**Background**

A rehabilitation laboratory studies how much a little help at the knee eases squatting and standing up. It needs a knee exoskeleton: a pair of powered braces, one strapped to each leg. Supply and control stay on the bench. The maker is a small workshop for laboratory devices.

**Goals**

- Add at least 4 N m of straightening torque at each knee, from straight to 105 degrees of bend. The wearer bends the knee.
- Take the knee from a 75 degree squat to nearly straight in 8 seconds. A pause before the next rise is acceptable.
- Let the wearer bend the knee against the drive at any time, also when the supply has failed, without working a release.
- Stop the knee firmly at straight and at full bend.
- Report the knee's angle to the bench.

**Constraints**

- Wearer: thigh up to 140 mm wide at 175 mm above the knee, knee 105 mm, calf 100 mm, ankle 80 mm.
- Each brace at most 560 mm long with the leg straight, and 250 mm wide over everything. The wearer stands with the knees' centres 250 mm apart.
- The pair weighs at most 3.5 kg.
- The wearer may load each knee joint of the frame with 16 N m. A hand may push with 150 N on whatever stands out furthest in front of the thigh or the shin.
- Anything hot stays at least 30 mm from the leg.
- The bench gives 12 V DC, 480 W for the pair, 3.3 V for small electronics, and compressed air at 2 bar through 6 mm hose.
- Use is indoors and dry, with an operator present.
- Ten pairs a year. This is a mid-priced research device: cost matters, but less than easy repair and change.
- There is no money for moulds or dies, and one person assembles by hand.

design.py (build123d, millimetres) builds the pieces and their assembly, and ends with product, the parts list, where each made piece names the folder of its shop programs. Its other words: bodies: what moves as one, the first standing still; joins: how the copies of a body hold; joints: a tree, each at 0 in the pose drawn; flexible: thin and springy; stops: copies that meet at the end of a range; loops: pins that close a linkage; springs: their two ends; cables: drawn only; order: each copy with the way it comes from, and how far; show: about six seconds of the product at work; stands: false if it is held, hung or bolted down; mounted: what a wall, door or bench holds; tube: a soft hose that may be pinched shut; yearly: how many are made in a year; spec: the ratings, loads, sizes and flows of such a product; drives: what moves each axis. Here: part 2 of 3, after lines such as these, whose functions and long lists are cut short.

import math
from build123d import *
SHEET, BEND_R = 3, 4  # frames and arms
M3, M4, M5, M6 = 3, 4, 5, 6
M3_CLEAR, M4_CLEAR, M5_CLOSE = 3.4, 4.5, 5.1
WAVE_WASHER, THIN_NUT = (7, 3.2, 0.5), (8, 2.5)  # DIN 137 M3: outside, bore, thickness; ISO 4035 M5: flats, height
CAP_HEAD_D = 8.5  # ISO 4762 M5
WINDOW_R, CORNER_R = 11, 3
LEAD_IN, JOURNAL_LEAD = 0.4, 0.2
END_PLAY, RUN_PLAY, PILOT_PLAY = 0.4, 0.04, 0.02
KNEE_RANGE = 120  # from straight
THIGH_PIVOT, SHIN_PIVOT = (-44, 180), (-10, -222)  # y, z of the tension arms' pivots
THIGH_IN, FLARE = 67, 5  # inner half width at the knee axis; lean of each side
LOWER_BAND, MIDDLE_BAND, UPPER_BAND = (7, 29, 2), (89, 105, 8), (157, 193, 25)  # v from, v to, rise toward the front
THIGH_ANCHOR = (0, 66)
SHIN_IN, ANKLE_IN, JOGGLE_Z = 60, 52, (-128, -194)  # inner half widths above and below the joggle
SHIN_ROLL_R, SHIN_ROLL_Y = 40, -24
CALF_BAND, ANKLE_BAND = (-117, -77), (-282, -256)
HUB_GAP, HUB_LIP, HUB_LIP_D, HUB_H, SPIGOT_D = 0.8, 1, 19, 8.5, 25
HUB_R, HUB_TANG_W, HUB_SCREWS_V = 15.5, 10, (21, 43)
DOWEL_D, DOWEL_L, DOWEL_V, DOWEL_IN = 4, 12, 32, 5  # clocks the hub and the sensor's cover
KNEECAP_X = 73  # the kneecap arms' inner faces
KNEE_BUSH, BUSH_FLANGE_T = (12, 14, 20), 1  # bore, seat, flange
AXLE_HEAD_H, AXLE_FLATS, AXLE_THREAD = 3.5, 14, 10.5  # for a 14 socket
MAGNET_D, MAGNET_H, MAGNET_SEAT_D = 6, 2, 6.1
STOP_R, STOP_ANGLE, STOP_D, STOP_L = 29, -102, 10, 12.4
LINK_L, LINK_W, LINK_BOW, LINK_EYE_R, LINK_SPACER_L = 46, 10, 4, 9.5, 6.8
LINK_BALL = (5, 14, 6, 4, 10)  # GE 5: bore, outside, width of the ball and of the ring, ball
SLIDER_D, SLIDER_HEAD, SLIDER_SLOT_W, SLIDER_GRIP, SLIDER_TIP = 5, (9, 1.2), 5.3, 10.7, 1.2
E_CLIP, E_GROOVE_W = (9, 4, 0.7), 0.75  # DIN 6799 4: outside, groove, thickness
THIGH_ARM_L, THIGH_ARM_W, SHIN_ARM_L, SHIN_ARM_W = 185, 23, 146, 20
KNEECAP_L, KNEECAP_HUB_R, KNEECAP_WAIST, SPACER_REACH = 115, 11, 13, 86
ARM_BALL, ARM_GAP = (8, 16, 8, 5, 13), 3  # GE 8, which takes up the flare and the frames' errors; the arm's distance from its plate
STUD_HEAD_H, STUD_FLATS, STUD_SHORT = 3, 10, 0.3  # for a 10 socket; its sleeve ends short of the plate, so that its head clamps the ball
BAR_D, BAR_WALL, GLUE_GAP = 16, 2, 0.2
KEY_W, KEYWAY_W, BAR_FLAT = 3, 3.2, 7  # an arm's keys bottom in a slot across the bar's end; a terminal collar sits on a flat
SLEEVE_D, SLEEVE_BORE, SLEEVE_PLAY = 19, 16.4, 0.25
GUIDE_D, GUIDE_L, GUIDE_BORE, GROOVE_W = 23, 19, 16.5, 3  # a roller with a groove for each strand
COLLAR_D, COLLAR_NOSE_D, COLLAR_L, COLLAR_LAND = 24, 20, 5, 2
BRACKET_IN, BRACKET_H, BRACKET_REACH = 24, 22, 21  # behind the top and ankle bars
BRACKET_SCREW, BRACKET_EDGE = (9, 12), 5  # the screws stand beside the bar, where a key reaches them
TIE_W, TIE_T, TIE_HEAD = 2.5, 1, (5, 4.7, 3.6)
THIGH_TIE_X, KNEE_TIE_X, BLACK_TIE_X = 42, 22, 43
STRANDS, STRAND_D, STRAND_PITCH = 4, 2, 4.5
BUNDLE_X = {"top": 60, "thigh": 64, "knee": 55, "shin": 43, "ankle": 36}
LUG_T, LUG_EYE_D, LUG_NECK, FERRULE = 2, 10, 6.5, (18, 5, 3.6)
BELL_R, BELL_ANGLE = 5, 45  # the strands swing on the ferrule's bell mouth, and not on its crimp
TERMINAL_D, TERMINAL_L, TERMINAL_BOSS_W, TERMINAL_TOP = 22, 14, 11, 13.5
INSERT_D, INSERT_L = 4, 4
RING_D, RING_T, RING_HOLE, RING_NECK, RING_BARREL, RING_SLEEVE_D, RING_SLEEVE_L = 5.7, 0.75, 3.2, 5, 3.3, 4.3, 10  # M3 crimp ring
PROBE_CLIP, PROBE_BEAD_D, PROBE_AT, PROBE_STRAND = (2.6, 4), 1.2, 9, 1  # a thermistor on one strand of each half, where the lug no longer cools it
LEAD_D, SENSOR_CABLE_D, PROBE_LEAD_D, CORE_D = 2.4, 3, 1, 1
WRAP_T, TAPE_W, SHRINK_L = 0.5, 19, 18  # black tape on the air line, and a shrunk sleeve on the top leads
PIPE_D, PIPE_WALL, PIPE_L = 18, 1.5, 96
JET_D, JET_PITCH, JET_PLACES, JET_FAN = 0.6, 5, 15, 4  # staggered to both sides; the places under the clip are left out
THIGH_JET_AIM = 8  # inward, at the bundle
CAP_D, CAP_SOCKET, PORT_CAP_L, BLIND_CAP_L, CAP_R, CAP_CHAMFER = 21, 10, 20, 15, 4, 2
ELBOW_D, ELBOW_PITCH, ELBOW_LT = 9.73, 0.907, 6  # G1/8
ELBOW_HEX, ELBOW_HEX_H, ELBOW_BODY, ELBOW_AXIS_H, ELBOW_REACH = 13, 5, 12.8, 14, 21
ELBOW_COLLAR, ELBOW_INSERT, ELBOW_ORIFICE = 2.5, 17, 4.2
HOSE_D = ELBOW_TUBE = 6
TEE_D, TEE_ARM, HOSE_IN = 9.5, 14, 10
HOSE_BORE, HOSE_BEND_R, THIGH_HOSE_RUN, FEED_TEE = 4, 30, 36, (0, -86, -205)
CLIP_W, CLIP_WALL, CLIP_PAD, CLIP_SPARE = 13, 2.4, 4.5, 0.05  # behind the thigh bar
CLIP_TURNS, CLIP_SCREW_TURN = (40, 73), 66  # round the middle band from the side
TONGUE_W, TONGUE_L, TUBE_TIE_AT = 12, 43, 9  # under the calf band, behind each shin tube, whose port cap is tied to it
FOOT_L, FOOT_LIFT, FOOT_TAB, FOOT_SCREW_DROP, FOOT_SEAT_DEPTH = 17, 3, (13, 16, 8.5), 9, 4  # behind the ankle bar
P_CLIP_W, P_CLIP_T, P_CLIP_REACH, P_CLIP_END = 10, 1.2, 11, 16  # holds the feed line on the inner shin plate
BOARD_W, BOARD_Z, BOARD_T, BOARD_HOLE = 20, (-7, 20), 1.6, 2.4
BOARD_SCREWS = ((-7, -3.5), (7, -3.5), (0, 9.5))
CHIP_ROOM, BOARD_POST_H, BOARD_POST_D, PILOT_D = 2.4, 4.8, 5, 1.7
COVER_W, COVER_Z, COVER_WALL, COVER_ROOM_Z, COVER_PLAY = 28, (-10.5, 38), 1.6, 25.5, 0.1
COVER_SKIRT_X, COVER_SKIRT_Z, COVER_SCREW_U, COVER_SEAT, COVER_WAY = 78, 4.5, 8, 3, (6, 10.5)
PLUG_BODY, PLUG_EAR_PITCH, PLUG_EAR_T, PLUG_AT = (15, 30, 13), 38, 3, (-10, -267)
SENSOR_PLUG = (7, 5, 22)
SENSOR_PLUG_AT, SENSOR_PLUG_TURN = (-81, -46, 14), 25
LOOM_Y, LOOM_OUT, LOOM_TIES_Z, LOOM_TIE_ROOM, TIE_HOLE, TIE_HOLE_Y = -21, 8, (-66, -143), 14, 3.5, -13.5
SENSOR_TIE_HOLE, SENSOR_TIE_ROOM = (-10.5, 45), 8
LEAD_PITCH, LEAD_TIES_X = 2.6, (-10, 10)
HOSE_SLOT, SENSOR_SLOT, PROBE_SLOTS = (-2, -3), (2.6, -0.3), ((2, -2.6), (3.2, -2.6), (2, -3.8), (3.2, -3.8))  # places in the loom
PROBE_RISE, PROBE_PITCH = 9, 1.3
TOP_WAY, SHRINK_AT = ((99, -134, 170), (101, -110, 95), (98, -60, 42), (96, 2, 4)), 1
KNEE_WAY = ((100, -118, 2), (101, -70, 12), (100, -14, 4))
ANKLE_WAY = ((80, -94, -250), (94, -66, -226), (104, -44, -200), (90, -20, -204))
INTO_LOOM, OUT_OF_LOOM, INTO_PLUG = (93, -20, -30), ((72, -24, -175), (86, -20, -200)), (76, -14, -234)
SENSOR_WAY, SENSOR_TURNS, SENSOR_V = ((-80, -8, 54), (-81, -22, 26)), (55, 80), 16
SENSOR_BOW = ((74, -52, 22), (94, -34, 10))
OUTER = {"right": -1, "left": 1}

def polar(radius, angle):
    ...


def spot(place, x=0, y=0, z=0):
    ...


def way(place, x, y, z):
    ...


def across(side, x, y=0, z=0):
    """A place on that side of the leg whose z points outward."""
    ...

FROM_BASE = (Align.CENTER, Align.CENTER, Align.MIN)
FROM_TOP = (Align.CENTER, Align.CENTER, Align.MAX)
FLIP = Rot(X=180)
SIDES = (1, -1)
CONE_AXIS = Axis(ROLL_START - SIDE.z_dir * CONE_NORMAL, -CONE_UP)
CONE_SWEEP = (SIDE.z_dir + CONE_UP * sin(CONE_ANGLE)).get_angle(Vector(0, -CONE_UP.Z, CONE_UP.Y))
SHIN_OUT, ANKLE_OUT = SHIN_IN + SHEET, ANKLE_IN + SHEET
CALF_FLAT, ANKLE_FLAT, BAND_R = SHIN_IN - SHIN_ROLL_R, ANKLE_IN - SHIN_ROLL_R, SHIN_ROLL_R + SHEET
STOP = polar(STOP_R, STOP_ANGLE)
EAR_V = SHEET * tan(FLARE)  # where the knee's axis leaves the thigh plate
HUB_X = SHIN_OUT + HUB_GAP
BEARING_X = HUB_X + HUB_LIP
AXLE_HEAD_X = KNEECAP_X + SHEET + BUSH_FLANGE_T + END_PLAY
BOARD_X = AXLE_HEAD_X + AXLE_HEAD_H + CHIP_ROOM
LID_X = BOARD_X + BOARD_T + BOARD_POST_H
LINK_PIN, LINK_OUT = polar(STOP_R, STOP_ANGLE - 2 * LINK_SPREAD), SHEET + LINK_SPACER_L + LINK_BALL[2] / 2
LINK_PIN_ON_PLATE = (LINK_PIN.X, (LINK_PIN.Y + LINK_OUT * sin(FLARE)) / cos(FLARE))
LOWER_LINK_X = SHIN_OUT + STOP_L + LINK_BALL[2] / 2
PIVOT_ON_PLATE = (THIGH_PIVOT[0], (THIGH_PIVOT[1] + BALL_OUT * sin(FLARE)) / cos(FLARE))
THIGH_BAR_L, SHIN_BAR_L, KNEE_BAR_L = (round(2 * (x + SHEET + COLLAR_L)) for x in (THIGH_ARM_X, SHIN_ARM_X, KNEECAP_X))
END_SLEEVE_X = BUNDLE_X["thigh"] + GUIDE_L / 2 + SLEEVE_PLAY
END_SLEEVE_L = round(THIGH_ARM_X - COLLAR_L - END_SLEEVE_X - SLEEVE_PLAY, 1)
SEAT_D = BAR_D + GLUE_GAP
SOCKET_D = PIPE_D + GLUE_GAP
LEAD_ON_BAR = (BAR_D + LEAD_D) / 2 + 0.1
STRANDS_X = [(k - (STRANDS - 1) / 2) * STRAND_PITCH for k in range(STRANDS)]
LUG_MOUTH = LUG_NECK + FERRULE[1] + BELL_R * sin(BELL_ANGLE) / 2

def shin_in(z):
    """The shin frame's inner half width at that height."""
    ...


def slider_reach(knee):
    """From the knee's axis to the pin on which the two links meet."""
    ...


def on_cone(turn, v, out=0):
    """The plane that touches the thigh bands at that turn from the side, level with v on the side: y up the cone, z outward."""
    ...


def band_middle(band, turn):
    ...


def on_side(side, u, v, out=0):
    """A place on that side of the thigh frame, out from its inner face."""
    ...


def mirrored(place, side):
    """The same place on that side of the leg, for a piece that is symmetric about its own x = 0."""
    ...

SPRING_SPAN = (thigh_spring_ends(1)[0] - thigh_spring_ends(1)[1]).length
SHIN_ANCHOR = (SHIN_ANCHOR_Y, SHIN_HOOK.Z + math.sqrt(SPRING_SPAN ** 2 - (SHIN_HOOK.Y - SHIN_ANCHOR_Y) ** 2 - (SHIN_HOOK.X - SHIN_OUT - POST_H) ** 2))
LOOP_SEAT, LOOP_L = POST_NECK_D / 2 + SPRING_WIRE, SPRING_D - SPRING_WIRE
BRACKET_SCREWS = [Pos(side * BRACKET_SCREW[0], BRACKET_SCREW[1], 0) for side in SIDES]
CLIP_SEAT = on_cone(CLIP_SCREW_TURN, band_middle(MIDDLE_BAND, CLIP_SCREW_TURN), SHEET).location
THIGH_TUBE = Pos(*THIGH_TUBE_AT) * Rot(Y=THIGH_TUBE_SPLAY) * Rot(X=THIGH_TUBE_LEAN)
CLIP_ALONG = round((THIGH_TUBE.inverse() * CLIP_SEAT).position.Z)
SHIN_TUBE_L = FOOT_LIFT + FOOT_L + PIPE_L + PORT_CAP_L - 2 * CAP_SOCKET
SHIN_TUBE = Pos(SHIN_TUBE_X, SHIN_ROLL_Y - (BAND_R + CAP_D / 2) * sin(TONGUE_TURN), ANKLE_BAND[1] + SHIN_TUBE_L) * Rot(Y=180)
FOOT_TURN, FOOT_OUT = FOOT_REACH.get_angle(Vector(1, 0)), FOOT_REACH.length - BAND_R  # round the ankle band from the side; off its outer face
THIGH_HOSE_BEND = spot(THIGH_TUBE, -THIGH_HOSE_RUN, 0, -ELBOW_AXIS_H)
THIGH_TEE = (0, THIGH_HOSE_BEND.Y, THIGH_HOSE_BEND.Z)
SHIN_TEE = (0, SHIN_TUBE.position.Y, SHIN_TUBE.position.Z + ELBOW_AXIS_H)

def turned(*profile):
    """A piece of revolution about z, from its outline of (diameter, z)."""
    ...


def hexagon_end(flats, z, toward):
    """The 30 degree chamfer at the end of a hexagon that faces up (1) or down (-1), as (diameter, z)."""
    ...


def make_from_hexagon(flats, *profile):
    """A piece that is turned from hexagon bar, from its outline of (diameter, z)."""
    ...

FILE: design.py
def make_strand_guide():
    with BuildPart() as guide:
        with BuildSketch(Plane.XZ):
            with Locations((GUIDE_BORE / 2, 0)):
                Rectangle((GUIDE_D - GUIDE_BORE) / 2, GUIDE_L, align=(Align.MIN, Align.CENTER))
            with Locations([(SLEEVE_D / 2, z) for z in STRANDS_X]):
                Rectangle(GUIDE_D, GROOVE_W, align=(Align.MIN, Align.CENTER), mode=Mode.SUBTRACT)
        revolve(axis=Axis.Z)
    return guide.part


def make_bar_collar():
    with BuildPart() as collar:
        with BuildSketch(Plane.XZ):
            Polygon((SEAT_D / 2 + LEAD_IN, 0), (COLLAR_D / 2, 0), (COLLAR_D / 2, COLLAR_LAND), (COLLAR_NOSE_D / 2, COLLAR_L),
                    (SEAT_D / 2 + LEAD_IN, COLLAR_L), (SEAT_D / 2, COLLAR_L - LEAD_IN), (SEAT_D / 2, LEAD_IN), align=None)
        revolve(axis=Axis.Z)
    return collar.part


def make_terminal_collar():
    with BuildPart() as collar:
        with BuildSketch(Plane.YZ) as section:
            Circle(TERMINAL_D / 2)
            Rectangle(TERMINAL_BOSS_W, TERMINAL_TOP, align=(Align.CENTER, Align.MIN))
            fillet(section.vertices().group_by(Axis.Y)[-1], 1)
            Circle(SEAT_D / 2 + 0.1, mode=Mode.SUBTRACT)
            with Locations((0, BAR_FLAT + GLUE_GAP / 2)):  # lies on the bar's flat
                Rectangle(TERMINAL_BOSS_W, BAR_WALL, align=(Align.CENTER, Align.MIN))
        extrude(amount=TERMINAL_L / 2, both=True)
        chamfer([edge for face in collar.faces().filter_by(Axis.X) for edge in face.inner_wires()[0].edges()], LEAD_IN)
        with Locations((0, 0, TERMINAL_TOP)):
            CounterBoreHole(RING_HOLE / 2, INSERT_D / 2, INSERT_L + 0.3, TERMINAL_TOP)  # M3 heat-set insert; the screw's tip stays clear of the bar
    return collar.part


def bracket_tab():
    """The part of the bracket's base that takes its two screws."""
    x, y = BRACKET_SCREW
    with BuildSketch(mode=Mode.PRIVATE) as tab:
        RectangleRounded(2 * (x + BRACKET_EDGE), y + BRACKET_EDGE, CORNER_R, align=(Align.CENTER, Align.MIN))
    return tab.sketch


def make_bar_bracket():
    """A U that holds a bar in its two ears; z = 0 lies on a band's front, and the muscles pull toward -y."""
    with BuildPart() as bracket:
        with BuildSketch(Plane.XZ):
            for inset, mode in ((0, Mode.ADD), (SHEET, Mode.SUBTRACT)):
                with Locations((0, inset)):
                    RectangleRounded(2 * (BRACKET_IN + SHEET - inset), 4 * BRACKET_H, 2 * SHEET - inset, align=(Align.CENTER, Align.MIN), mode=mode)
        extrude(amount=BRACKET_H, both=True)
        with BuildSketch(Plane.YZ):
            Rectangle(BRACKET_H, BRACKET_REACH, align=(Align.CENTER, Align.MIN))
            with Locations((0, BRACKET_REACH)):
                Circle(BRACKET_H / 2)
                Circle(SEAT_D / 2, mode=Mode.SUBTRACT)
        extrude(amount=2 * BRACKET_IN, both=True, mode=Mode.INTERSECT)
        extrude(bracket_tab(), SHEET)
        with Locations(BRACKET_SCREWS):
            Hole(M3_CLEAR / 2)
    return bracket.part


# ---------------------------------------------------------------- air tubes

JET_ROW = [(PIPE_L / 2 + (k - (JET_PLACES - 1) / 2) * JET_PITCH, JET_FAN * (-1) ** k) for k in range(JET_PLACES)]
JETS = [Pos(0, 0, z) * Rot(Z=fan) * Pos(0, -PIPE_D / 2, 0) * Rot(X=90) for z, fan in JET_ROW if abs(z + PORT_CAP_L - CAP_SOCKET - CLIP_ALONG) > CLIP_W / 2 + JET_D]


def make_air_pipe():
    with BuildPart() as pipe:
        with BuildSketch():
            Circle(PIPE_D / 2)
            Circle(PIPE_D / 2 - PIPE_WALL, mode=Mode.SUBTRACT)
        extrude(amount=PIPE_L)
        with Locations(JETS):  # the jets fan forward, over the bundle's whole width
            Hole(JET_D / 2, 2 * PIPE_WALL)
    return pipe.part


def socket(length):
    """The cut for the pipe in a cap of that length, with its lead-in."""
    return turned((0, length - CAP_SOCKET), (SOCKET_D, length - CAP_SOCKET), (SOCKET_D, length - LEAD_IN), (SOCKET_D + 2 * LEAD_IN, length), (0, length))


def make_port_cap():
    with BuildPart() as cap:
        Cylinder(CAP_D / 2, PORT_CAP_L, align=FROM_BASE)
        chamfer(cap.edges().sort_by(Axis.Z)[0], CAP_CHAMFER)
        add(socket(PORT_CAP_L), mode=Mode.SUBTRACT)
        Hole(ELBOW_D / 2)  # G1/8
    return cap.part


def make_blind_cap():
    with BuildPart() as cap:
        Cylinder(CAP_D / 2, BLIND_CAP_L, align=FROM_BASE)
        fillet(cap.edges().sort_by(Axis.Z)[0], CAP_R)
        add(socket(BLIND_CAP_L), mode=Mode.SUBTRACT)
    return cap.part


def make_tube_foot():
    """A shin tube's lower cap. Its rib stands on the ankle band's edge at z = 0, and runs on as a tab on the band's face, which lies toward +y."""
    width, drop, thick = FOOT_TAB
    top = FOOT_LIFT + FOOT_L
    with BuildPart() as foot:
        with BuildSketch():
            with Locations((0, FOOT_OUT - thick)):
                Rectangle(width, thick + SHEET, align=(Align.CENTER, Align.MIN))
        extrude(amount=top, both=True)
        split(bisect_by=Plane.XY.offset(-drop))
        with Locations((0, FOOT_OUT + BAND_R, 0)):
            Cylinder(BAND_R, drop, align=FROM_TOP, mode=Mode.SUBTRACT)
        with Locations((0, 0, FOOT_LIFT)):
            Cylinder(CAP_D / 2, FOOT_L, align=FROM_BASE)
        add(socket(top), mode=Mode.SUBTRACT)
        with Locations((0, 0, top - CAP_SOCKET)):
            Cone(SOCKET_D / 2 - FOOT_SEAT_DEPTH, SOCKET_D / 2, FOOT_SEAT_DEPTH, align=FROM_TOP, mode=Mode.SUBTRACT)  # prints without support
        with Locations(Plane.XZ.shift_origin((0, 0, -FOOT_SCREW_DROP))):
            Hole(M3_CLEAR / 2)
    return foot.part


def make_left_tube_clip():
    """Holds a thigh tube on the middle band; z runs along the tube."""
    here = (THIGH_TUBE * Pos(0, 0, CLIP_ALONG)).inverse()
    seat = here * CLIP_SEAT
    band_section = lambda turn, out: spot(here * on_cone(turn, band_middle(MIDDLE_BAND, turn), SHEET + out).location)
    with BuildPart() as clip:
        with BuildSketch() as section:
            Circle(SOCKET_D / 2 + CLIP_WALL)
            start, end = (band_section(turn, -CLIP_PAD) for turn in CLIP_TURNS)
            Polygon((0, 0), (start.X, start.Y), (end.X, end.Y), (end.X, end.Y - 2.7 * CLIP_PAD), align=None)
            fillet(section.vertices().sort_by(Axis.Y)[0], 1.5)
            Circle(SOCKET_D / 2, mode=Mode.SUBTRACT)
        extrude(amount=CLIP_W / 2, both=True)
        start = on_cone(0, MIDDLE_BAND[0], SHEET + CLIP_SPARE)
        with BuildSketch(Plane(here * Plane(start.origin, start.z_dir, -start.x_dir).location)):  # the band's own face
            Rectangle(2 * WINDOW_R, 4 * CLIP_W + 2 * MIDDLE_BAND[2], align=(Align.MAX, Align.CENTER))
        revolve(axis=CONE_AXIS.located(here), revolution_arc=CONE_SWEEP, mode=Mode.SUBTRACT)
        with Locations(seat * Pos(0, 0, CLIP_PAD + 4)):
            CounterBoreHole(M3_CLEAR / 2, 4, 4, 3 * CLIP_PAD)
    return clip.part


def make_right_tube_clip():
    with BuildPart() as clip:
        add(mirror(make_left_tube_clip(), about=Plane.YZ, mode=Mode.PRIVATE))
    return clip.part


# ---------------------------------------------------------------- knee sensor

def make_sensor_board():
    """The knee's axis is z; the parts stand on top, toward the magnet."""
    with BuildPart() as board:
        with BuildSketch():
            with Locations((0, sum(BOARD_Z) / 2)):
                RectangleRounded(BOARD_W, BOARD_Z[1] - BOARD_Z[0], 1)
            with Locations(*BOARD_SCREWS):
                Circle(BOARD_HOLE / 2, mode=Mode.SUBTRACT)
        extrude(amount=BOARD_T)
    return board.part


def make_sensor_cover():
    """z runs outward along the knee's axis, from the leg's middle; y is up. Its two legs straddle the hub's spigot, and the dowel clocks it."""
    frame_face = across(1, 0).inverse() * on_side(1, 0, 0, SHEET)
    with BuildPart() as cover:
        with BuildSketch(Plane.XY.offset(LID_X + COVER_WALL)):
            with Locations((0, sum(COVER_Z) / 2)):
                RectangleRounded(COVER_W, COVER_Z[1] - COVER_Z[0], 2.5)
        extrude(amount=THIGH_IN - LID_X)
        chamfer(cover.faces().sort_by(Axis.Z)[-1].edges(), 0.8)
        split(bisect_by=Plane(frame_face), keep=Keep.TOP)
        with Locations((0, COVER_SKIRT_Z, COVER_SKIRT_X)):  # the kneecap arm swings under the skirt
            Box(2 * COVER_W, 2 * COVER_W, COVER_W, align=(Align.CENTER, Align.MAX, Align.MAX), mode=Mode.SUBTRACT)
        with BuildSketch(Plane.XY.offset(LID_X)):
            with Locations((0, COVER_ROOM_Z)):
                RectangleRounded(BOARD_W + 2 * END_PLAY, COVER_ROOM_Z - COVER_Z[0] - COVER_WALL, 1, align=(Align.CENTER, Align.MAX))
        extrude(amount=-COVER_W, mode=Mode.SUBTRACT)
        with Locations((0, COVER_ROOM_Z, LID_X)):  # the cables' way out
            Box(COVER_WAY[0], COVER_W, COVER_WAY[1], align=FROM_TOP, mode=Mode.SUBTRACT)
        with Locations(frame_face * Pos(0, EAR_V, 0)):
            Cylinder((SPIGOT_D + COVER_PLAY) / 2, COVER_SKIRT_X - THIGH_IN - SHEET - 1, align=FROM_BASE, mode=Mode.SUBTRACT)
        with Locations(frame_face * Pos(0, DOWEL_V, 0)):
            Cylinder((DOWEL_D + COVER_PLAY) / 2, DOWEL_L - DOWEL_IN - SHEET + 0.5, align=FROM_BASE, mode=Mode.SUBTRACT)
        with Locations([(x, y, LID_X) for x, y in BOARD_SCREWS]):
            Cylinder(BOARD_POST_D / 2, BOARD_POST_H, align=FROM_TOP)
        with Locations([(x, y, LID_X - BOARD_POST_H) for x, y in BOARD_SCREWS]):
            Cylinder(PILOT_D / 2, BOARD_POST_H + 0.7, align=FROM_BASE, mode=Mode.SUBTRACT)
        with Locations([frame_face * Pos(side * COVER_SCREW_U, DOWEL_V, COVER_SEAT + COVER_W) for side in SIDES]):
            CounterBoreHole(M3_CLEAR / 2, 3.1, COVER_W, 2 * COVER_W)
    return cover.part


# ---------------------------------------------------------------- bought parts

def make_button_screw(d, length):  # ISO 7380
    head, high = 1.9 * d, 0.55 * d
    with BuildPart() as screw:
        with BuildSketch(Plane.XZ):
            with BuildLine():
                Polyline((0.4 * d, high), (0, high), (0, -length), (0.38 * d, -length), (d / 2, 0.12 * d - length), (d / 2, 0), (head / 2, 0), (head / 2, 0.15 * high))
                RadiusArc((head / 2, 0.15 * high), (0.4 * d, high), -1.1 * d)
            make_face()
        revolve(axis=Axis.Z)
        with BuildSketch(Plane.XY.offset(high)):
            RegularPolygon({M3: 2, M4: 2.5}[d] / 2, 6, major_radius=False)
        extrude(amount=-0.6 * high, mode=Mode.SUBTRACT)
    return screw.part


def make_board_screw(d=2.2, length=6.5):
    with BuildPart() as screw:
        Cylinder(2.1, 1.8, align=FROM_BASE)
        fillet(screw.edges().sort_by(Axis.Z)[-1], 0.7)
        Cylinder(d / 2, length, align=FROM_TOP)
        chamfer(screw.edges().sort_by(Axis.Z)[0], 0.8)
        with Locations((0, 0, 1.8)):
            Box(2.2, 0.5, 2, mode=Mode.SUBTRACT)
            Box(0.5, 2.2, 2, mode=Mode.SUBTRACT)
    return screw.part


def make_cap_screw(length):  # ISO 4762 M5
    with BuildPart() as screw:
        Cylinder(CAP_HEAD_D / 2, M5, align=FROM_BASE)
        Cylinder(M5 / 2, length, align=FROM_TOP)
        chamfer([screw.edges().sort_by(Axis.Z)[k] for k in (0, -1)], LEAD_IN)
        with BuildSketch(Plane.XY.offset(M5)):
            RegularPolygon(2, 6, major_radius=False)
        extrude(amount=-M5 / 2, mode=Mode.SUBTRACT)
    return screw.part


def make_clinch_stud(length):  # M5; its head is pressed flush into the sheet at z = 0, and is left out
    with BuildPart() as stud:
        Cylinder(M5 / 2, length, align=FROM_BASE)
        chamfer(stud.edges().sort_by(Axis.Z)[-1], 0.6)
    return stud.part


def make_thin_nut():
    flats, high = THIN_NUT
    return make_from_hexagon(flats, (M5, 0), *hexagon_end(flats, 0, -1), *hexagon_end(flats, high, 1), (M5, high))


def make_dowel():  # ISO 2338
    with BuildPart() as dowel:
        Cylinder(DOWEL_D / 2, DOWEL_L, align=FROM_BASE)
        chamfer(dowel.edges().filter_by(GeomType.CIRCLE), LEAD_IN)
    return dowel.part


def make_e_clip():
    """It opens toward +x."""
    outside, groove, thick = E_CLIP
    with BuildPart() as clip:
        with BuildSketch():
            Circle(outside / 2)
            Circle(groove / 2, mode=Mode.SUBTRACT)
            Rectangle(outside, 0.85 * groove, align=(Align.MIN, Align.CENTER), mode=Mode.SUBTRACT)
        extrude(amount=thick)
    return clip.part


def make_bearing_ball(bore, outside, width, ring_w, ball):
    """The inner ring of a spherical plain bearing, about its middle."""
    with BuildPart() as inner:
        Sphere(ball / 2)
        Cylinder(ball, width, mode=Mode.INTERSECT)
        Hole(bore / 2)
    return inner.part


def make_bearing_seat(bore, outside, width, ring_w, ball):
    """Its outer ring."""
    with BuildPart() as outer:
        Cylinder(outside / 2, ring_w)
        chamfer(outer.edges().filter_by(GeomType.CIRCLE), LEAD_IN)
        Sphere((ball + RUN_PLAY) / 2, mode=Mode.SUBTRACT)
    return outer.part


def make_bush(bore, seat, flange):
    with BuildPart() as bush:
        Cylinder(seat / 2, SHEET, align=FROM_TOP)
        chamfer(bush.edges().sort_by(Axis.Z)[0], LEAD_IN)
        Cylinder(flange / 2, BUSH_FLANGE_T, align=FROM_BASE)
        Hole(bore / 2)
    return bush.part


def make_magnet():
    with BuildPart() as magnet:
        Cylinder(MAGNET_D / 2, MAGNET_H, align=FROM_BASE)
    return magnet.part


def make_insert():
    with BuildPart() as insert:
        Cylinder(INSERT_D / 2, INSERT_L, align=FROM_TOP)
        Hole(M3 / 2)
    return insert.part


def make_lug(ways):
    """A muscle's eye, with a bell-mouthed ferrule crimped on its strands toward each of these ways along y."""
    width, length, thick = FERRULE
    crimp_end, wall = LUG_NECK + length, (thick - STRAND_D) / 2
    with BuildPart() as lug:
        with BuildSketch():
            Circle(LUG_EYE_D / 2)
            for toward in ways:
                half = [(LUG_EYE_D / 2, 0), (LUG_EYE_D / 2, toward * RING_D / 2), (width / 2 - wall, toward * LUG_NECK)]
                Polygon(*(half + [(-x, y) for x, y in half[::-1]])[::toward], align=None)
            Circle(RING_HOLE / 2, mode=Mode.SUBTRACT)
        extrude(amount=LUG_T)
        for toward in ways:
            mouth = Plane((0, toward * crimp_end, LUG_T / 2), (1, 0, 0), (0, toward, 0))
            with BuildSketch(mouth):
                RectangleRounded(width, thick, wall)
                with GridLocations(STRAND_PITCH, 0, STRANDS, 1):
                    Circle(STRAND_D / 2, mode=Mode.SUBTRACT)
            extrude(amount=-length)
            for lip in SIDES:
                with BuildSketch(mouth) as edge:
                    with Locations((0, lip * (STRAND_D + wall) / 2)):
                        Rectangle(width - 2 * wall, wall)
                revolve(edge.sketch, Axis(mouth.from_local_coords((0, lip * (STRAND_D / 2 + BELL_R))), (-lip, 0, 0)), BELL_ANGLE)
    return lug.part


def make_thermistor():
    """A glass bead, which a polyimide clip holds on a strand; the strand runs along z, and the bead lies toward +y."""
    outside, length = PROBE_CLIP
    with BuildPart() as probe:
        Cylinder(outside / 2, length)
        with Locations((0, (STRAND_D + PROBE_BEAD_D) / 2 + 0.1, 0)):
            Cylinder(PROBE_BEAD_D / 2, length / 2)
        Hole(STRAND_D / 2)
    return probe.part


def make_ring_terminal():
    with BuildPart() as terminal:
        with BuildSketch():
            Circle(RING_D / 2)
            Rectangle(RING_NECK - 0.2, 0.85 * RING_BARREL, align=(Align.MIN, Align.CENTER))
            Circle(RING_HOLE / 2, mode=Mode.SUBTRACT)
        extrude(amount=RING_T)
        with BuildSketch(Plane.YZ.offset(RING_NECK - 0.8)):
            with Locations((0, RING_BARREL / 2)):
                Circle(RING_BARREL / 2)
                Circle(RING_BARREL / 2 - RING_T, mode=Mode.SUBTRACT)
        extrude(amount=RING_SLEEVE_L / 2)
    return terminal.part


def make_ring_sleeve():
    with BuildPart() as sleeve:
        with BuildSketch(Plane.YZ.offset(RING_NECK)):
            with Locations((0, RING_BARREL / 2)):
                Circle(RING_SLEEVE_D / 2)
                Circle(RING_BARREL / 2, mode=Mode.SUBTRACT)
        extrude(amount=RING_SLEEVE_L)
    return sleeve.part


def make_cable_tie(bundle):
    """Closed round a bundle of that section, which runs along x; its head is toward -z."""
    with BuildPart() as tie:
        with Locations((0, 0, bundle.bounding_box().min.Y - TIE_T / 2)):
            Box(TIE_HEAD[1], TIE_HEAD[0], TIE_HEAD[2], align=FROM_TOP)
        fillet(tie.edges().filter_by(Axis.Z), TIE_T)
        with BuildSketch(Plane.YZ):
            offset(bundle, TIE_T)
            add(bundle, mode=Mode.SUBTRACT)
        extrude(amount=TIE_W / 2, both=True)
    return tie.part


def make_guide_tie():
    with BuildSketch() as bundle:
        Circle(SLEEVE_D / 2)
    return make_cable_tie(bundle.sketch)


def make_lead_tie():
    """Round the top bar and the lead on its front."""
    slope = math.degrees(math.acos((BAR_D - LEAD_D) / 2 / LEAD_ON_BAR))
    low, high = polar(BAR_D / 2, 180 - slope), polar(LEAD_D / 2, 180 - slope) - Vector(LEAD_ON_BAR, 0)
    with BuildSketch() as bundle:
        Circle(BAR_D / 2)
        Polygon(low, high, (high.X, -high.Y), (low.X, -low.Y), align=None)
        with Locations((-LEAD_ON_BAR, 0)):
            Circle(LEAD_D / 2)
    return make_cable_tie(bundle.sketch)


def make_strut_tie(room):
    """Round cables, and through a hole in a strut."""
    with BuildSketch() as bundle:
        RectangleRounded(room, room, 0.5)
    return make_cable_tie(bundle.sketch)


def make_tube_tie():
    """Round a shin tube's port cap, and the tongue behind it toward +z."""
    back = CAP_D / 2 + SHEET + SHIN_ROLL_R - math.sqrt(SHIN_ROLL_R ** 2 - TONGUE_W ** 2 / 4)
    corner = Vector(TONGUE_W / 2, back)
    touch = polar(CAP_D / 2, corner.get_angle(Vector(1, 0)) - math.degrees(math.acos(CAP_D / 2 / corner.length)))
    with BuildSketch() as bundle:
        Circle(CAP_D / 2)
        Polygon(touch, corner, (-corner.X, corner.Y), (-touch.X, touch.Y), align=None)
    return make_cable_tie(bundle.sketch)


def make_p_clip():
    """Lies on z = 0 with its screw at the origin; the hose runs along x, toward -y of it."""
    with BuildPart() as clip:
        with BuildSketch():
            with Locations((0, P_CLIP_END / 2 - P_CLIP_REACH)):
                Rectangle(P_CLIP_W, P_CLIP_END)
            Circle(M3_CLEAR / 2, mode=Mode.SUBTRACT)
        extrude(amount=2 * P_CLIP_T)
        fillet(clip.edges().filter_by(Axis.Z).group_by(Axis.Y)[-1], 0.4 * P_CLIP_W)
        with Locations(Pos(0, -P_CLIP_REACH, HOSE_D / 2 + P_CLIP_T) * Rot(Y=90)):
            Cylinder(HOSE_D / 2 + P_CLIP_T - 0.02, P_CLIP_W)
            Hole(HOSE_D / 2)
    return clip.part


def make_lead_sleeve():
    """Shrunk on two leads that lie side by side along x, and run along z."""
    with BuildPart() as sleeve:
        with BuildSketch():
            SlotCenterToCenter(LEAD_PITCH, LEAD_D + 2 * WRAP_T)
            SlotCenterToCenter(LEAD_PITCH, LEAD_D, mode=Mode.SUBTRACT)
        extrude(amount=SHRINK_L / 2, both=True)
    return sleeve.part


def make_elbow_stud():
    with BuildPart() as stud:
        with BuildSketch():
            RegularPolygon(ELBOW_HEX / 2, 6, major_radius=False)
        extrude(amount=ELBOW_HEX_H)
        Cylinder(ELBOW_D / 2, ELBOW_LT, align=(Align.CENTER, Align.CENTER, Align.MAX))
        chamfer(stud.faces().sort_by(Axis.Z)[0].edges(), ELBOW_PITCH * 0.6)
        Cylinder(ELBOW_ORIFICE / 2 + 1, ELBOW_HEX_H + 4, align=(Align.CENTER, Align.CENTER, Align.MIN))  # the body swivels on this
        Cylinder(ELBOW_ORIFICE / 2, 80, mode=Mode.SUBTRACT)
    return stud.part


def make_elbow_body():
    up, out = (Align.CENTER, Align.CENTER, Align.MIN), (0, 90, 0)
    with BuildPart() as body:
        with Locations((0, 0, ELBOW_HEX_H + 0.1)):
            Cylinder(ELBOW_BODY / 2, ELBOW_AXIS_H - ELBOW_HEX_H - 0.1, align=up)
        with Locations(Location((0, 0, ELBOW_AXIS_H), out)):
            Cylinder(ELBOW_BODY / 2, ELBOW_REACH - ELBOW_COLLAR, align=up)
            Sphere(ELBOW_BODY / 2)
        chamfer(body.faces().sort_by(Axis.X)[-1].edges(), 0.6)
        with Locations((0, 0, ELBOW_HEX_H)):
            Cylinder(ELBOW_ORIFICE / 2 + 1.05, 4.1, align=up, mode=Mode.SUBTRACT)
            Cylinder(ELBOW_ORIFICE / 2, ELBOW_AXIS_H - ELBOW_HEX_H, align=up, mode=Mode.SUBTRACT)
        with Locations(Location((0, 0, ELBOW_AXIS_H), out)):
            Cylinder(ELBOW_ORIFICE / 2, ELBOW_REACH, align=up, mode=Mode.SUBTRACT)
        with Locations(Location((ELBOW_REACH - ELBOW_INSERT, 0, ELBOW_AXIS_H), out)):
            Cylinder(ELBOW_TUBE / 2 + 0.1, ELBOW_INSERT, align=up, mode=Mode.SUBTRACT)  # the tube stops here
        with Locations(Location((ELBOW_REACH - ELBOW_COLLAR - 6, 0, ELBOW_AXIS_H), out)):
            Cylinder(ELBOW_TUBE / 2 + 1, 6, align=up, mode=Mode.SUBTRACT)  # room for the collar's sleeve
    return body.part


def make_elbow_collar():
    up, out, x = (Align.CENTER, Align.CENTER, Align.MIN), (0, 90, 0), ELBOW_REACH - ELBOW_COLLAR
    with BuildPart() as collar:
        with Locations(Location((x - 4.5, 0, ELBOW_AXIS_H), out)):
            Cylinder(ELBOW_TUBE / 2 + 0.95, 4.5 + ELBOW_COLLAR, align=up)
        with Locations(Location((x + 1.1, 0, ELBOW_AXIS_H), out)):
            Cylinder(ELBOW_TUBE / 2 + 2, ELBOW_COLLAR - 1.1, align=up)
        chamfer(collar.faces().sort_by(Axis.X)[-1].edges(), 0.3)
        with Locations(Location((x, 0, ELBOW_AXIS_H), out)):
            Cylinder(ELBOW_TUBE / 2 + 0.1, 20, mode=Mode.SUBTRACT)
    return collar.part


def make_tee():
    """Runs along x, with its branch toward -z."""
    with BuildPart() as tee:
        Cylinder(TEE_D / 2, 2 * TEE_ARM, rotation=(0, 90, 0))
        Cylinder(TEE_D / 2 - 0.2, TEE_ARM, align=FROM_TOP)
        with BuildSketch(Plane.XZ):  # the web between its arms
            Polygon((-TEE_ARM + 1, -2), (0, -TEE_ARM + 1), (TEE_ARM - 1, -2), align=None)
        extrude(amount=1, both=True)
        Cylinder(HOSE_D / 2 + 0.02, 2 * TEE_ARM, rotation=(0, 90, 0), mode=Mode.SUBTRACT)
        Cylinder(HOSE_D / 2, TEE_ARM, align=FROM_TOP, mode=Mode.SUBTRACT)
    return tee.part


def make_hose(*points):
    with BuildPart() as tube:
        with BuildLine() as path:
            if len(points) > 2:
                FilletPolyline(*points, radius=HOSE_BEND_R)
            else:
                Line(*points)
        with BuildSketch(Plane(points[0], z_dir=Vector(points[1]) - Vector(points[0]))):
            Circle(HOSE_D / 2)
            Circle(HOSE_BORE / 2, mode=Mode.SUBTRACT)
        sweep(path=path.line)
    return tube.part


def make_thigh_hose():
    """From the tee at the origin, along x into an elbow."""
    bend, end = (point - Vector(THIGH_TEE) for point in (THIGH_HOSE_BEND, spot(THIGH_TUBE, ELBOW_INSERT - ELBOW_REACH, 0, -ELBOW_AXIS_H)))
    return make_hose((TEE_ARM - HOSE_IN, 0, 0), bend, end)


def make_shin_hose():
    return make_hose((TEE_ARM - HOSE_IN, 0, 0), (SHIN_TUBE.position.X + ELBOW_INSERT - ELBOW_REACH, 0, 0))


def make_riser_hose():
    """Up the shin's middle, from the feed tee to the shin tee."""
    return make_hose(*(Vector(tee) + Vector(0, 0, toward * run) for tee, toward, run in
                       ((FEED_TEE, 1, TEE_ARM - HOSE_IN), (FEED_TEE, 1, TEE_ARM + HOSE_IN), (SHIN_TEE, -1, TEE_ARM + HOSE_IN), (SHIN_TEE, -1, TEE_ARM - HOSE_IN))))


def make_leg_plug():
    """Lies on the strut at z = 0; the leads enter from +y, and the bench's cable is plugged in from -y."""
    width, length, high = PLUG_BODY
    with BuildPart() as plug:
        with BuildSketch():
            SlotOverall(PLUG_EAR_PITCH + 7, 8, rotation=90)
            with GridLocations(0, PLUG_EAR_PITCH, 1, 2):
                Circle(M3_CLEAR / 2, mode=Mode.SUBTRACT)
        extrude(amount=PLUG_EAR_T)
        with BuildSketch(Plane.XZ) as section:
            Rectangle(width, high + PLUG_EAR_T, align=(Align.CENTER, Align.MIN))
            chamfer(section.vertices().group_by(Axis.Y)[-1], 3)  # the key
        extrude(amount=length / 2, both=True)
        for toward in (1, -1):
            with BuildSketch(Plane((0, toward * length / 2, PLUG_EAR_T + high / 2 + 0.5), (1, 0, 0), (0, toward, 0))):
                RectangleRounded(width - 3, high - 4, 2.5)
            extrude(amount=-length / 3, mode=Mode.SUBTRACT)
    return plug.part


def make_sensor_plug():
    with BuildPart() as plug:
        Box(*SENSOR_PLUG)
        chamfer(plug.edges().filter_by(Axis.Z).group_by(Axis.Y)[-1], 1)
        Hole(SENSOR_CABLE_D / 2)
    return plug.part


# ---------------------------------------------------------------- the two legs, in the order of assembly

COPIES, STEPS, JOINS = {}, [], []
JOINTS, STOPS, LOOPS, SPRINGS, DRIVES, CABLES = [], [], [], [], [], []
LEFT, RIGHT, FRONT, BACK, ABOVE, BELOW = (1, 0, 0), (-1, 0, 0), (0, -1, 0), (0, 1, 0), (0, 0, 1), (0, 0, -1)


class Link:
    """A body of one leg, and where its coordinates lie."""

    def __init__(self, body, place):
        self.body, self.place = body, place

    def set(self, piece, place=Pos()):
        COPIES.setdefault(piece, []).append((self.body, self.place * place))
        return f"{piece}-{len(COPIES[piece])}"

    def step(self, copies, toward, travel, steps):
        steps.append({"put": copies, "from": way(self.place, *toward), "travel": travel})

    def put(self, piece, place=Pos(), toward=None, travel=25, steps=STEPS):
        """Adds a copy and its step; it comes along its own z unless toward says otherwise."""
        copy = self.set(piece, place)
        self.step([copy], toward or way(place, 0, 0, 1), travel, steps)
        return copy

    def group(self, name, steps, toward, travel, into=STEPS):
        into.append({"group": name, "steps": steps})
        self.step(["@" + name], toward, travel, into)

    def thread(self, piece, place=Pos()):
        STEPS.append({"put": [copy := self.set(piece, place)], "in_place": "threaded"})
        return copy

    def at(self, point, place=Pos(), heading=None):
        """A cable's point, with its heading there if it has one."""
        return [self.body, spot(self.place * place, *point)] + ([way(self.place * place, *heading)] if heading else [])

    def along(self, points, outer, shift=(0, 0, 0)):
        """A cable's points, given with x toward the leg's outer side."""
        return [self.at((outer * (x + shift[0]), y + shift[1], z + shift[2])) for x, y, z in points]

    def hinge(self, name, on, low, high, **more):
        JOINTS.append({"name": name, "type": "hinge", "on": on.body, "moves": self.body, "at": self.place.position, "axis": way(self.place, *RIGHT), "range": [low, high], **more})


def join(first, second, how):
    JOINS.append([first, second, how])


def cable(d, finish, *through):
    CABLES.append({"d": d, "finish": finish, "through": list(through)})


def weld_frame(link, plates, bands, steps):
    """Two plates and the bands between them, TIG butt-welded in a jig and dressed flush. Gives the plates by side, and the bands by name."""
    frame = {side: link.put(*plates[side], (side, 0, 0), steps=steps) for side in SIDES}
    for band in bands:
        frame[band] = link.put(band, toward=FRONT, steps=steps)
        for side in SIDES:
            join(frame[band], frame[side], "weld")
    return frame


def clinch(link, plate, length, place, steps):
    """A stud, pressed flush into a plate from its inner face."""
    join(link.put(f"Clinch stud M5x{length}", place, way(place, 0, 0, -1), length + 5, steps), plate, "press")


def fit_shin(shin, leg):
    """The shin frame with its studs. Gives its plates and bands."""
    steps = []
    frame = weld_frame(shin, {side: (name, flat(side, SHIN_IN)) for side, name in zip(SIDES, ("Shin plate", "Opposite shin plate"))}, ("Calf band", "Ankle band"), steps)
    for side in SIDES:
        clinch(shin, frame[side], 25 if side == OUTER[leg] else 20, across(side, SHIN_IN, STOP.X, STOP.Y), steps)
        clinch(shin, frame[side], 8, across(side, SHIN_IN, *SHIN_ANCHOR), steps)
        clinch(shin, frame[side], 12, across(side, ANKLE_IN, *SHIN_PIVOT), steps)
    shin.group(f"{leg} shin", steps, FRONT, 100)
    return frame

def fit_thigh(thigh, leg):
    """The thigh frame with its studs, hubs and bearings, built aside and slid down over the shin. Gives its plates and bands, and its hubs."""
    steps, hubs = [], {}
    plates = {1: ("Thigh plate", on_side(1, 0, 0)), -1: ("Thigh plate", on_side(-1, 0, 0, SHEET) * Rot(Y=180))}
    frame = weld_frame(thigh, plates, ("Lower band", "Middle band", "Upper band"), steps)
    clinch(thigh, frame[OUTER[leg]], 20, on_side(OUTER[leg], *LINK_PIN_ON_PLATE), steps)
    for side, name in zip(SIDES, ("Knee hub", "Opposite knee hub")):
        clinch(thigh, frame[side], 8, on_side(side, *THIGH_ANCHOR), steps)
        clinch(thigh, frame[side], 12, on_side(side, *PIVOT_ON_PLATE), steps)
        hub_steps = []
        hubs[side] = thigh.put(name, across(side, HUB_X), steps=hub_steps)
        ring = across(side, BEARING_X)
        outer, inner = thigh.set("Bearing outer ring", ring), SHINS[leg].set("Bearing inner ring", ring)
        thigh.step([outer, inner], (side, 0, 0), 15, hub_steps)
        join(outer, hubs[side], "press")
        join(thigh.put("Dowel", on_side(side, 0, DOWEL_V, -DOWEL_IN), steps=hub_steps), hubs[side], "press")
        thigh.group(hubs[side], hub_steps, way(on_side(side, 0, 0), 0, 0, -1), 20, steps)
        for v in HUB_SCREWS_V:
            thigh.put("Screw M4x8", on_side(side, 0, v, SHEET), steps=steps)
    thigh.group(f"{leg} thigh", steps, ABOVE, 60)
    return frame, hubs


def fit_terminal_collar(link, bar, place, side, steps):
    collar = link.put("Terminal collar", place, (side, 0, 0), 60, steps)
    join(collar, bar, "glue")
    join(link.put("Insert", place * Pos(0, 0, TERMINAL_TOP), steps=steps), collar, "press")  # melted in


def fit_end_bar(link, piece, seat, length, bundle, tilt):
    """A live bar, glued up aside in its bracket and screwed on. Gives the places of its two terminals, and of its middle."""
    steps, middle = [], Pos(spot(seat, z=BRACKET_REACH))
    bracket = link.put("Bar bracket", seat, steps=steps)
    bar = link.put(piece, middle * Rot(X=90 - tilt), LEFT, length, steps)
    join(bar, bracket, "glue")
    places = {side: middle * Pos(side * bundle, 0, 0) * Rot(X=90 - tilt) for side in SIDES}
    for side in SIDES:
        fit_terminal_collar(link, bar, places[side], side, steps)
        join(link.put("Bar collar", middle * across(side, length / 2) * FLIP, (side, 0, 0), steps=steps), bar, "glue")
    link.group(bar, steps, way(seat, 0, 0, 1), 30)
    for screw in BRACKET_SCREWS:
        link.put("Screw M3x6", seat * screw * Pos(0, 0, SHEET))
    return {side: place * Pos(0, 0, TERMINAL_TOP) for side, place in places.items()}, middle


def flat(side, x):
    """The place of an arm whose inner face is x from the leg's middle."""
    return Plane.YZ.offset(x if side > 0 else -x - SHEET).location


def fit_ball_bearing(name, link, strip, middle, base, ball, steps):
    """A spherical plain bearing, pressed into a strip: its outer ring lies at middle of link, and its ball at that place of base."""
    rings = [link.set(f"{name} bearing ring", middle), base.set(f"{name} bearing ball", ball)]
    link.step(rings, way(middle, 0, 0, 1), 15, steps)
    join(rings[0], strip, "press")


def fit_tension_bar(arm, part, tip, x):
    """A bar with its sleeves, guides and inner collars, built aside and pushed into the first arm's eye. Gives the bar and its middle sleeve."""
    steps = []
    bar = arm.put(f"{part} bar", tip * Rot(X=90), steps=steps)
    sleeve = arm.put(f"{part} sleeve", tip, LEFT, 2 * x + 20, steps)
    join(sleeve, bar, "glue")  # its ends are the guides' inner shoulders
    for side in SIDES:
        arm.put("Strand guide", tip * across(side, BUNDLE_X[part.lower()]), travel=x, steps=steps)
        if part == "Thigh":
            arm.put("End sleeve", tip * Pos(side * (END_SLEEVE_X + END_SLEEVE_L / 2), 0, 0), (side, 0, 0), x, steps)
        join(arm.put("Bar collar", tip * across(side, x) * FLIP, (side, 0, 0), steps=steps), bar, "glue")
    arm.group(bar, steps, RIGHT, 20)
    return bar, sleeve


def fit_tension_arm(arm, base, part, reach, x, tail, seat, spring_ends, ties):
    """A fork, closed from the sides on its own pivots, so that the frame is its gluing jig; then its springs. seat: a pivot's place on its plate. Gives one stop screw."""
    tip = Pos(0, -reach, 0)
    for side in SIDES:
        steps = []
        strip = arm.put(f"{part} arm", flat(side, x), steps=steps)
        fit_ball_bearing("Arm", arm, strip, across(side, x - ARM_GAP + ARM_BALL[2] / 2), base, seat(side) * Pos(0, 0, ARM_BALL[2] / 2), steps)
        stop = arm.put("Stop screw", across(side, x, tail.X, tail.Y) * FLIP, steps=steps)
        arm.put("Spring post", across(side, x + SHEET, tail.X, tail.Y), steps=steps)
        arm.group(strip, steps, (side, 0, 0), 25)
        base.put("Pivot stud", seat(side) * Pos(0, 0, STUD_SHORT))
        if side == SIDES[0]:
            bar, sleeve = fit_tension_bar(arm, part, tip, x)
        join(strip, bar, "glue")
    for side in SIDES:
        join(arm.put("Bar collar", tip * across(side, x + SHEET)), bar, "glue")
        hook, anchor = spring_ends(side)
        run = (anchor - hook).normalized()
        piece = "Arm spring" if abs((anchor - hook).length - SPRING_SPAN) < 0.1 else "Drawn arm spring"
        start, end = hook - run * LOOP_SEAT, anchor + run * LOOP_SEAT
        spring = base.put(piece, Plane(start, run.cross(Vector(LEFT)), run).location, (side, 0, 0))
        SPRINGS.append({"copy": spring, "from": [arm.body, spot(base.place, *start)], "to": base.at(end)})
    for tie_x in ties:
        join(arm.thread("Guide tie", tip * Pos(tie_x, 0, 0)), sleeve, "tie")
    return stop


def fit_kneecap(kneecap, outer):
    """Two arms, the live knee bar and the spacer bar, built aside. Gives the places of its two terminals."""
    steps, tip, spacer = [], Pos(0, -KNEECAP_L, 0), Pos(0, -SPACER_REACH, 0)
    bar = kneecap.put("Knee bar", tip * Rot(X=90), steps=steps)
    sleeve = kneecap.put("Knee sleeve", tip, LEFT, KNEE_BAR_L, steps)
    places = {side: tip * Pos(side * BUNDLE_X["knee"], 0, 0) * Rot(X=90) for side in SIDES}
    for side in SIDES:
        fit_terminal_collar(kneecap, bar, places[side], side, steps)
    for side in SIDES:
        strip = kneecap.put("Kneecap arm", flat(side, KNEECAP_X), (side, 0, 0), steps=steps)
        if side == SIDES[0]:
            second = kneecap.put("Spacer bar", spacer * Rot(X=90), RIGHT, KNEE_BAR_L, steps)
            kneecap.put("Spacer sleeve", spacer, RIGHT, KNEE_BAR_L, steps)
        join(strip, bar, "glue")
        join(strip, second, "glue")
        join(kneecap.put("Bar collar", tip * across(side, KNEECAP_X + SHEET), steps=steps), bar, "glue")
        join(kneecap.put("Knee bush", across(side, KNEECAP_X + SHEET), steps=steps), strip, "press")
    kneecap.group(kneecap.body, steps, FRONT, 60)
    for side in SIDES:
        join(kneecap.thread("Guide tie", tip * Pos(side * KNEE_TIE_X, 0, 0)), sleeve, "tie")
    join(kneecap.thread("Knee bar tie", tip * Pos(outer * BLACK_TIE_X, 0, 0) * FLIP), sleeve, "tie")
    return {side: place * Pos(0, 0, TERMINAL_TOP) for side, place in places.items()}


def link_angle(knee):
    """The angle at a link's pin, between the link and the line to the knee's axis."""
    return math.degrees(math.acos((STOP_R ** 2 + LINK_L ** 2 - slider_reach(knee) ** 2) / (2 * STOP_R * LINK_L)))


def fit_linkage(leg, shin, thigh, kneecap, knee):
    """The two links on the outer side, and the pin that joins them in the kneecap arm's slot."""
    outer, links = OUTER[leg], []
    slider = kneecap.place * across(outer, KNEECAP_X, -slider_reach(knee))
    thigh.put("Link spacer", on_side(outer, *LINK_PIN_ON_PLATE, SHEET))
    balls = (across(outer, LOWER_LINK_X, STOP.X, STOP.Y), on_side(outer, *LINK_PIN_ON_PLATE, LINK_OUT))
    for name, base, ball, hand in (("lower", shin, balls[0], 1), ("upper", thigh, balls[1], -1)):
        link, steps = Link(f"{leg} {name} link", base.place * Pos(ball.position)), []
        _, y, z = (link.place.inverse() * slider).position
        middle = Plane((0, 0, 0), (0, y, z), (hand, 0, 0)).location
        strip = link.put("Kneecap link", middle * Pos(0, 0, -SHEET / 2), steps=steps)
        fit_ball_bearing("Link", link, strip, middle, base, ball, steps)
        base.group(strip, steps, way(ball, 0, 0, 1), 20)
        base.put("Nut M5", ball * Pos(0, 0, LINK_BALL[2] / 2))
        link.hinge(link.body, base, *sorted(hand * (link_angle(knee) - link_angle(end)) for end in (0, KNEE_RANGE)))
        links.append(link)
    lower, upper = links
    pin = lower.place.inverse() * slider
    held = lower.put("Slider pin", pin, (-outer, 0, 0))
    join(lower.put("E-clip", pin * Pos(0, 0, SLIDER_GRIP), way(pin, -1, 0, 0), 15), held, "snap")
    at, axis = spot(slider, z=2 * SHEET), way(shin.place, *RIGHT)
    LOOPS.append({"between": [lower.body, upper.body], "at": at, "axis": axis})
    LOOPS.append({"between": [kneecap.body, lower.body], "at": spot(slider, z=SHEET / 2), "axis": axis, "type": "slot", "along": way(kneecap.place, *FRONT)})


def fit_air_tube(link, port, side, clip, into):
    """Pipe, caps and elbow, built aside and pushed onto their hose; z of port runs from the elbow into the tube. Gives the elbow's collar."""
    steps, start = [], PORT_CAP_L - CAP_SOCKET
    pipe = link.put("Air pipe", port * Pos(0, 0, start) * Rot(Z=-side * THIGH_JET_AIM if clip else 0), steps=steps)
    if clip:
        join(link.put(clip, port * Pos(0, 0, CLIP_ALONG), travel=PIPE_L, steps=steps), pipe, "glue")
        end = link.put("Blind cap", port * Pos(0, 0, start + PIPE_L - CAP_SOCKET + BLIND_CAP_L) * FLIP, way(port, 0, 0, 1), steps=steps)
    else:
        end = link.put("Tube foot", Pos(spot(port, z=SHIN_TUBE_L)) * Rot(Z=side * (90 - FOOT_TURN)), BELOW, steps=steps)
    join(end, pipe, "glue")
    join(link.put("Port cap", port, way(port, 0, 0, -1), steps=steps), pipe, "glue")
    elbow = port * FLIP * Rot(Z=180 if way(port, 1, 0, 0).X * side > 0 else 0)
    stud, body, collar = (link.set(f"Elbow {part}", elbow) for part in ("stud", "body", "collar"))
    link.step([stud, body, collar], way(elbow, 0, 0, 1), 20, steps)
    join(body, stud, "snap")  # the elbow comes assembled, and swivels
    join(collar, body, "snap")
    link.group(pipe, steps, way(elbow, -1, 0, 0), 30, into)
    return collar


def plug_in(tube, *fittings):
    for fitting in fittings:
        join(tube, fitting, "crimp")  # a push-in fitting's collet bites the tube all round, and can let it go


def fit_air_set(link, part, tee_place, port, screw, seat, clips=(None, None), feed_place=None):
    """Two air tubes on their tee and hoses, built aside and screwed to a band."""
    steps = []
    tee = link.put("Tee", tee_place, steps=steps)
    for side, clip in zip(SIDES, clips):
        tube = link.put(f"{part} hose", tee_place * Rot(Z=90 - 90 * side), (side, 0, 0), steps=steps)
        plug_in(tube, tee, fit_air_tube(link, mirrored(port, side), side, clip, steps))
    if feed_place:
        plug_in(link.put("Riser hose", toward=BELOW, steps=steps), tee, link.put("Tee", feed_place, BELOW, steps=steps))
    link.group(tee, steps, FRONT, 40)
    for side in SIDES:
        fit_sprung_screw(link, screw, mirrored(seat, side))


def fit_sprung_screw(link, screw, seat):
    link.put("Wave washer", seat, travel=15)
    link.put(screw, seat * Pos(0, 0, WAVE_WASHER[2]))


def fit_terminal(link, place, outer):
    """A lead's ring, which points to the leg's outer side, and the screw that clamps it on the lug. Gives the lead's way out."""
    ring = place * Pos(0, 0, LUG_T) * Rot(Z=0 if outer > 0 else 180)
    link.step([link.set("Ring terminal", ring), link.set("Ring sleeve", ring)], way(place, 0, 0, 1), 15, STEPS)
    fit_sprung_screw(link, "Screw M3x8", ring * Pos(0, 0, RING_T))
    return ring * Pos(0, 0, RING_BARREL / 2)


def fit_sensor(thigh, shin, axle, inner, leg):
    join(shin.put("Magnet", across(inner, AXLE_HEAD_X + AXLE_HEAD_H - MAGNET_H)), axle, "glue")
    steps, face = [], across(inner, BOARD_X + BOARD_T) * Rot(Y=180)
    thigh.put("Sensor cover", across(inner, 0), steps=steps)
    thigh.put("Sensor board", face, steps=steps)
    for x, y in BOARD_SCREWS:
        thigh.put("Board screw", face * Pos(x, y, BOARD_T), steps=steps)
    thigh.group(f"{leg} sensor", steps, way(on_side(inner, 0, 0), 0, 0, 1), 25)
    for u in (-COVER_SCREW_U, COVER_SCREW_U):
        thigh.put("Screw M3x6", on_side(inner, u, DOWEL_V, SHEET + COVER_SEAT))


def over_bar(link, reach, x, before, after):
    """A taut strand from before to after, which rounds a tension arm's guide on its way."""
    radius, centre = (SLEEVE_D + STRAND_D) / 2 + 0.4, Vector(-reach, 0)
    angles = []
    for (_, point), turn in ((before, 1), (after, -1)):
        _, y, z = spot(link.place.inverse(), *point)
        run = Vector(y, z) - centre
        angles.append((math.degrees(math.atan2(run.Y, run.X) + turn * math.acos(radius / run.length))) % 360)
    angles.insert(1, sum(angles) / 2)
    return [before, *(link.at((x, *tuple(centre + polar(radius, angle))[:2])) for angle in angles), after]


def hang_muscle(links, lugs, side):
    """Four strands from the top bar over the thigh bar to the knee bar, and four on over the shin bar to the ankle bar. Gives the places of its two thermistors."""
    thigh, thigh_arm, kneecap, shin_arm, shin = links
    probes = []
    for k, x in enumerate(STRANDS_X):
        top, ankle = thigh.at((x, -LUG_MOUTH, LUG_T / 2), lugs[0]), shin.at((x, LUG_MOUTH, LUG_T / 2), lugs[2])
        above, below = (kneecap.at((x, y, LUG_T / 2), lugs[1]) for y in (LUG_MOUTH, -LUG_MOUTH))
        upper = over_bar(thigh_arm, THIGH_ARM_L, side * BUNDLE_X["thigh"] + x, top, above)
        lower = over_bar(shin_arm, SHIN_ARM_L, side * BUNDLE_X["shin"] + x, below, ankle)
        for strand in (upper, lower):
            cable(STRAND_D, "#b9b4ac plastic", *strand)
        if k == PROBE_STRAND:
            for ends in (upper[:-3:-1], lower[:2]):
                mouth, guide = (spot(kneecap.place.inverse(), *point) for _, point in ends)
                run = (guide - mouth).normalized()
                probes.append(Plane(mouth + run * PROBE_AT, Vector(FRONT).cross(run), run).location)
                kneecap.put("Thermistor", probes[-1], FRONT, 15)
    return probes


def loom(shin, outer, slot):
    """A cable's points down the shin strut, at its slot in the loom."""
    return [shin.at((outer * (shin_in(z) + LOOM_OUT + slot[0]), LOOM_Y + slot[1], z), heading=BELOW) for z in (LOOM_TIES_Z[0], CALF_BAND[0], LOOM_TIES_Z[1])]


def into_plug(shin, outer, slot):
    mouth = (outer * (ANKLE_OUT + PLUG_EAR_T + PLUG_BODY[2] / 2 + 0.5 + slot[0]), PLUG_AT[0] + slot[1] - 1)
    top = PLUG_AT[1] + PLUG_BODY[1] / 2
    return shin.along([INTO_PLUG], outer, (*slot, 0)) + [shin.at((*mouth, z), heading=BELOW) for z in (top, top - PLUG_BODY[1] / 3)]


def down_to_plug(shin, outer, slot):
    shift = (*slot, 0)
    return shin.along([INTO_LOOM], outer, shift) + loom(shin, outer, slot) + shin.along(OUT_OF_LOOM, outer, shift) + into_plug(shin, outer, slot)


def on_way(points, k):
    """A place at that point of a way, with z along it."""
    run = Vector(points[k + 1]) - Vector(points[k - 1])
    return Plane(points[k], run.cross(Vector(LEFT)), run).location


def wire_leg(thigh, kneecap, shin, outer, rings, top_bar):
    """The six leads that heat the muscles, from their rings to the leg's plug."""
    slots = iter([(column * LEAD_PITCH, row * LEAD_PITCH) for column in (-1, 0, 1) for row in (1, 2)])
    sleeve = on_way([(outer * x, y, z) for x, y, z in TOP_WAY], SHRINK_AT)
    for name, link, route in (("top", thigh, TOP_WAY), ("knee", kneecap, KNEE_WAY), ("ankle", shin, ANKLE_WAY)):
        for side in (outer, -outer):
            slot, ring = next(slots), rings[name, side]
            points = [link.at((x, 0, 0), ring, LEFT) for x in (RING_NECK + RING_SLEEVE_L / 4, RING_NECK + RING_SLEEVE_L)]
            if side != outer:  # along the bar, and past the outer terminal
                if name == "top":
                    points += [link.at((outer * x, -LEAD_ON_BAR, 0), top_bar, (outer, 0, 0)) for x in LEAD_TIES_X]
                points += [link.at((x, 0, 3 * LEAD_D), rings[name, outer], LEFT) for x in (0, RING_NECK + RING_SLEEVE_L)]
            onward = link.along(route, outer, (0, 0, 0) if side == outer else (0, -LEAD_PITCH, -LEAD_PITCH))
            if name == "top":
                onward[SHRINK_AT:SHRINK_AT + 1] = [link.at((-side * outer * LEAD_PITCH / 2, 0, z), sleeve, ABOVE) for z in (-SHRINK_L / 2, SHRINK_L / 2)]
            cable(LEAD_D, "white plastic", *points, *onward, *(into_plug if name == "ankle" else down_to_plug)(shin, outer, slot))
    thigh.put("Lead sleeve", sleeve)
    for x in LEAD_TIES_X:
        join(thigh.thread("Lead tie", top_bar * Pos(x, 0, 0)), f"Top bar-{len(COPIES['Top bar'])}", "tie")


def wire_thermistors(kneecap, shin, outer, rings, probes):
    """Each thermistor's twin lead runs with the knee bar's leads to the leg's plug."""
    for k, (probe, slot) in enumerate(zip(probes, PROBE_SLOTS)):
        bead, beside = (STRAND_D + PROBE_BEAD_D) / 2, math.copysign(LEAD_PITCH + k // 2 * PROBE_PITCH, outer * probe.position.Z)
        points = [kneecap.at((0, y, 0), probe, BACK) for y in (bead, bead + SHEET)]
        points.append(kneecap.at((RING_NECK + RING_SLEEVE_L, beside, PROBE_RISE), rings["knee", outer], LEFT))
        cable(PROBE_LEAD_D, "white plastic", *points, *kneecap.along(KNEE_WAY, outer, (0, 0, LEAD_PITCH + k * PROBE_PITCH)), *down_to_plug(shin, outer, slot))


def wire_sensor(thigh, shin, outer, plate):
    """The angle sensor's three cores are tied to the inner thigh plate; from their plug a cable crosses the lower band, and joins the loom."""
    socket_x = -outer * (BOARD_X - CHIP_ROOM / 2 - 0.3)
    tie = on_side(-outer, SENSOR_TIE_HOLE[0] - (TIE_T + SENSOR_TIE_ROOM) / 2, SENSOR_TIE_HOLE[1], SENSOR_TIE_ROOM / 2)
    join(thigh.thread("Sensor tie", tie * Rot(Z=90) * FLIP), plate, "tie")
    plug = Pos(outer * SENSOR_PLUG_AT[0], *SENSOR_PLUG_AT[1:]) * Rot(Z=outer * SENSOR_PLUG_TURN) * Rot(X=90)
    thigh.put("Sensor plug", plug, (-outer, 0, 0))
    band = lambda side, turn: thigh.at((0, 0, 0), mirrored(on_cone(turn, SENSOR_V, SHEET + SENSOR_CABLE_D).location, side))
    crossing = [band(-outer, turn) for turn in SENSOR_TURNS] + [band(outer, turn) for turn in SENSOR_TURNS[::-1]]
    in_plug = lambda half, y=0: [thigh.at((0, y, half * z), plug, ABOVE) for z in (0.5, SENSOR_PLUG[2] / 2)[::half]]
    for k, colour in enumerate(("red", "black", "blue"), -1):
        start = [thigh.at((socket_x, k * CORE_D, z), heading=ABOVE) for z in (BOARD_Z[1], COVER_Z[1] + 2)]
        over, under = thigh.along(SENSOR_WAY, outer, (0, 0, k * CORE_D))
        tied = thigh.at((-outer * k * CORE_D, 0, CORE_D), tie, FRONT)
        cable(CORE_D, f"{colour} plastic", *start, over, tied, under, *in_plug(-1, k * CORE_D))
    cable(SENSOR_CABLE_D, "#5a6b8c plastic", *in_plug(1), *crossing, *thigh.along(SENSOR_BOW, outer), *down_to_plug(shin, outer, SENSOR_SLOT))


def hose(*through):
    cable(HOSE_D, "#c9ced1 plastic", *through)


def socket_points(link, place, axis, mouth, inward):
    """The two points of a hose in a push-in socket whose mouth lies that far along an axis of place."""
    axis = Vector(*axis)
    points = [link.at(axis * depth, place, tuple(-axis if inward else axis)) for depth in (mouth - HOSE_IN, mouth)]
    return points[::-1] if inward else points
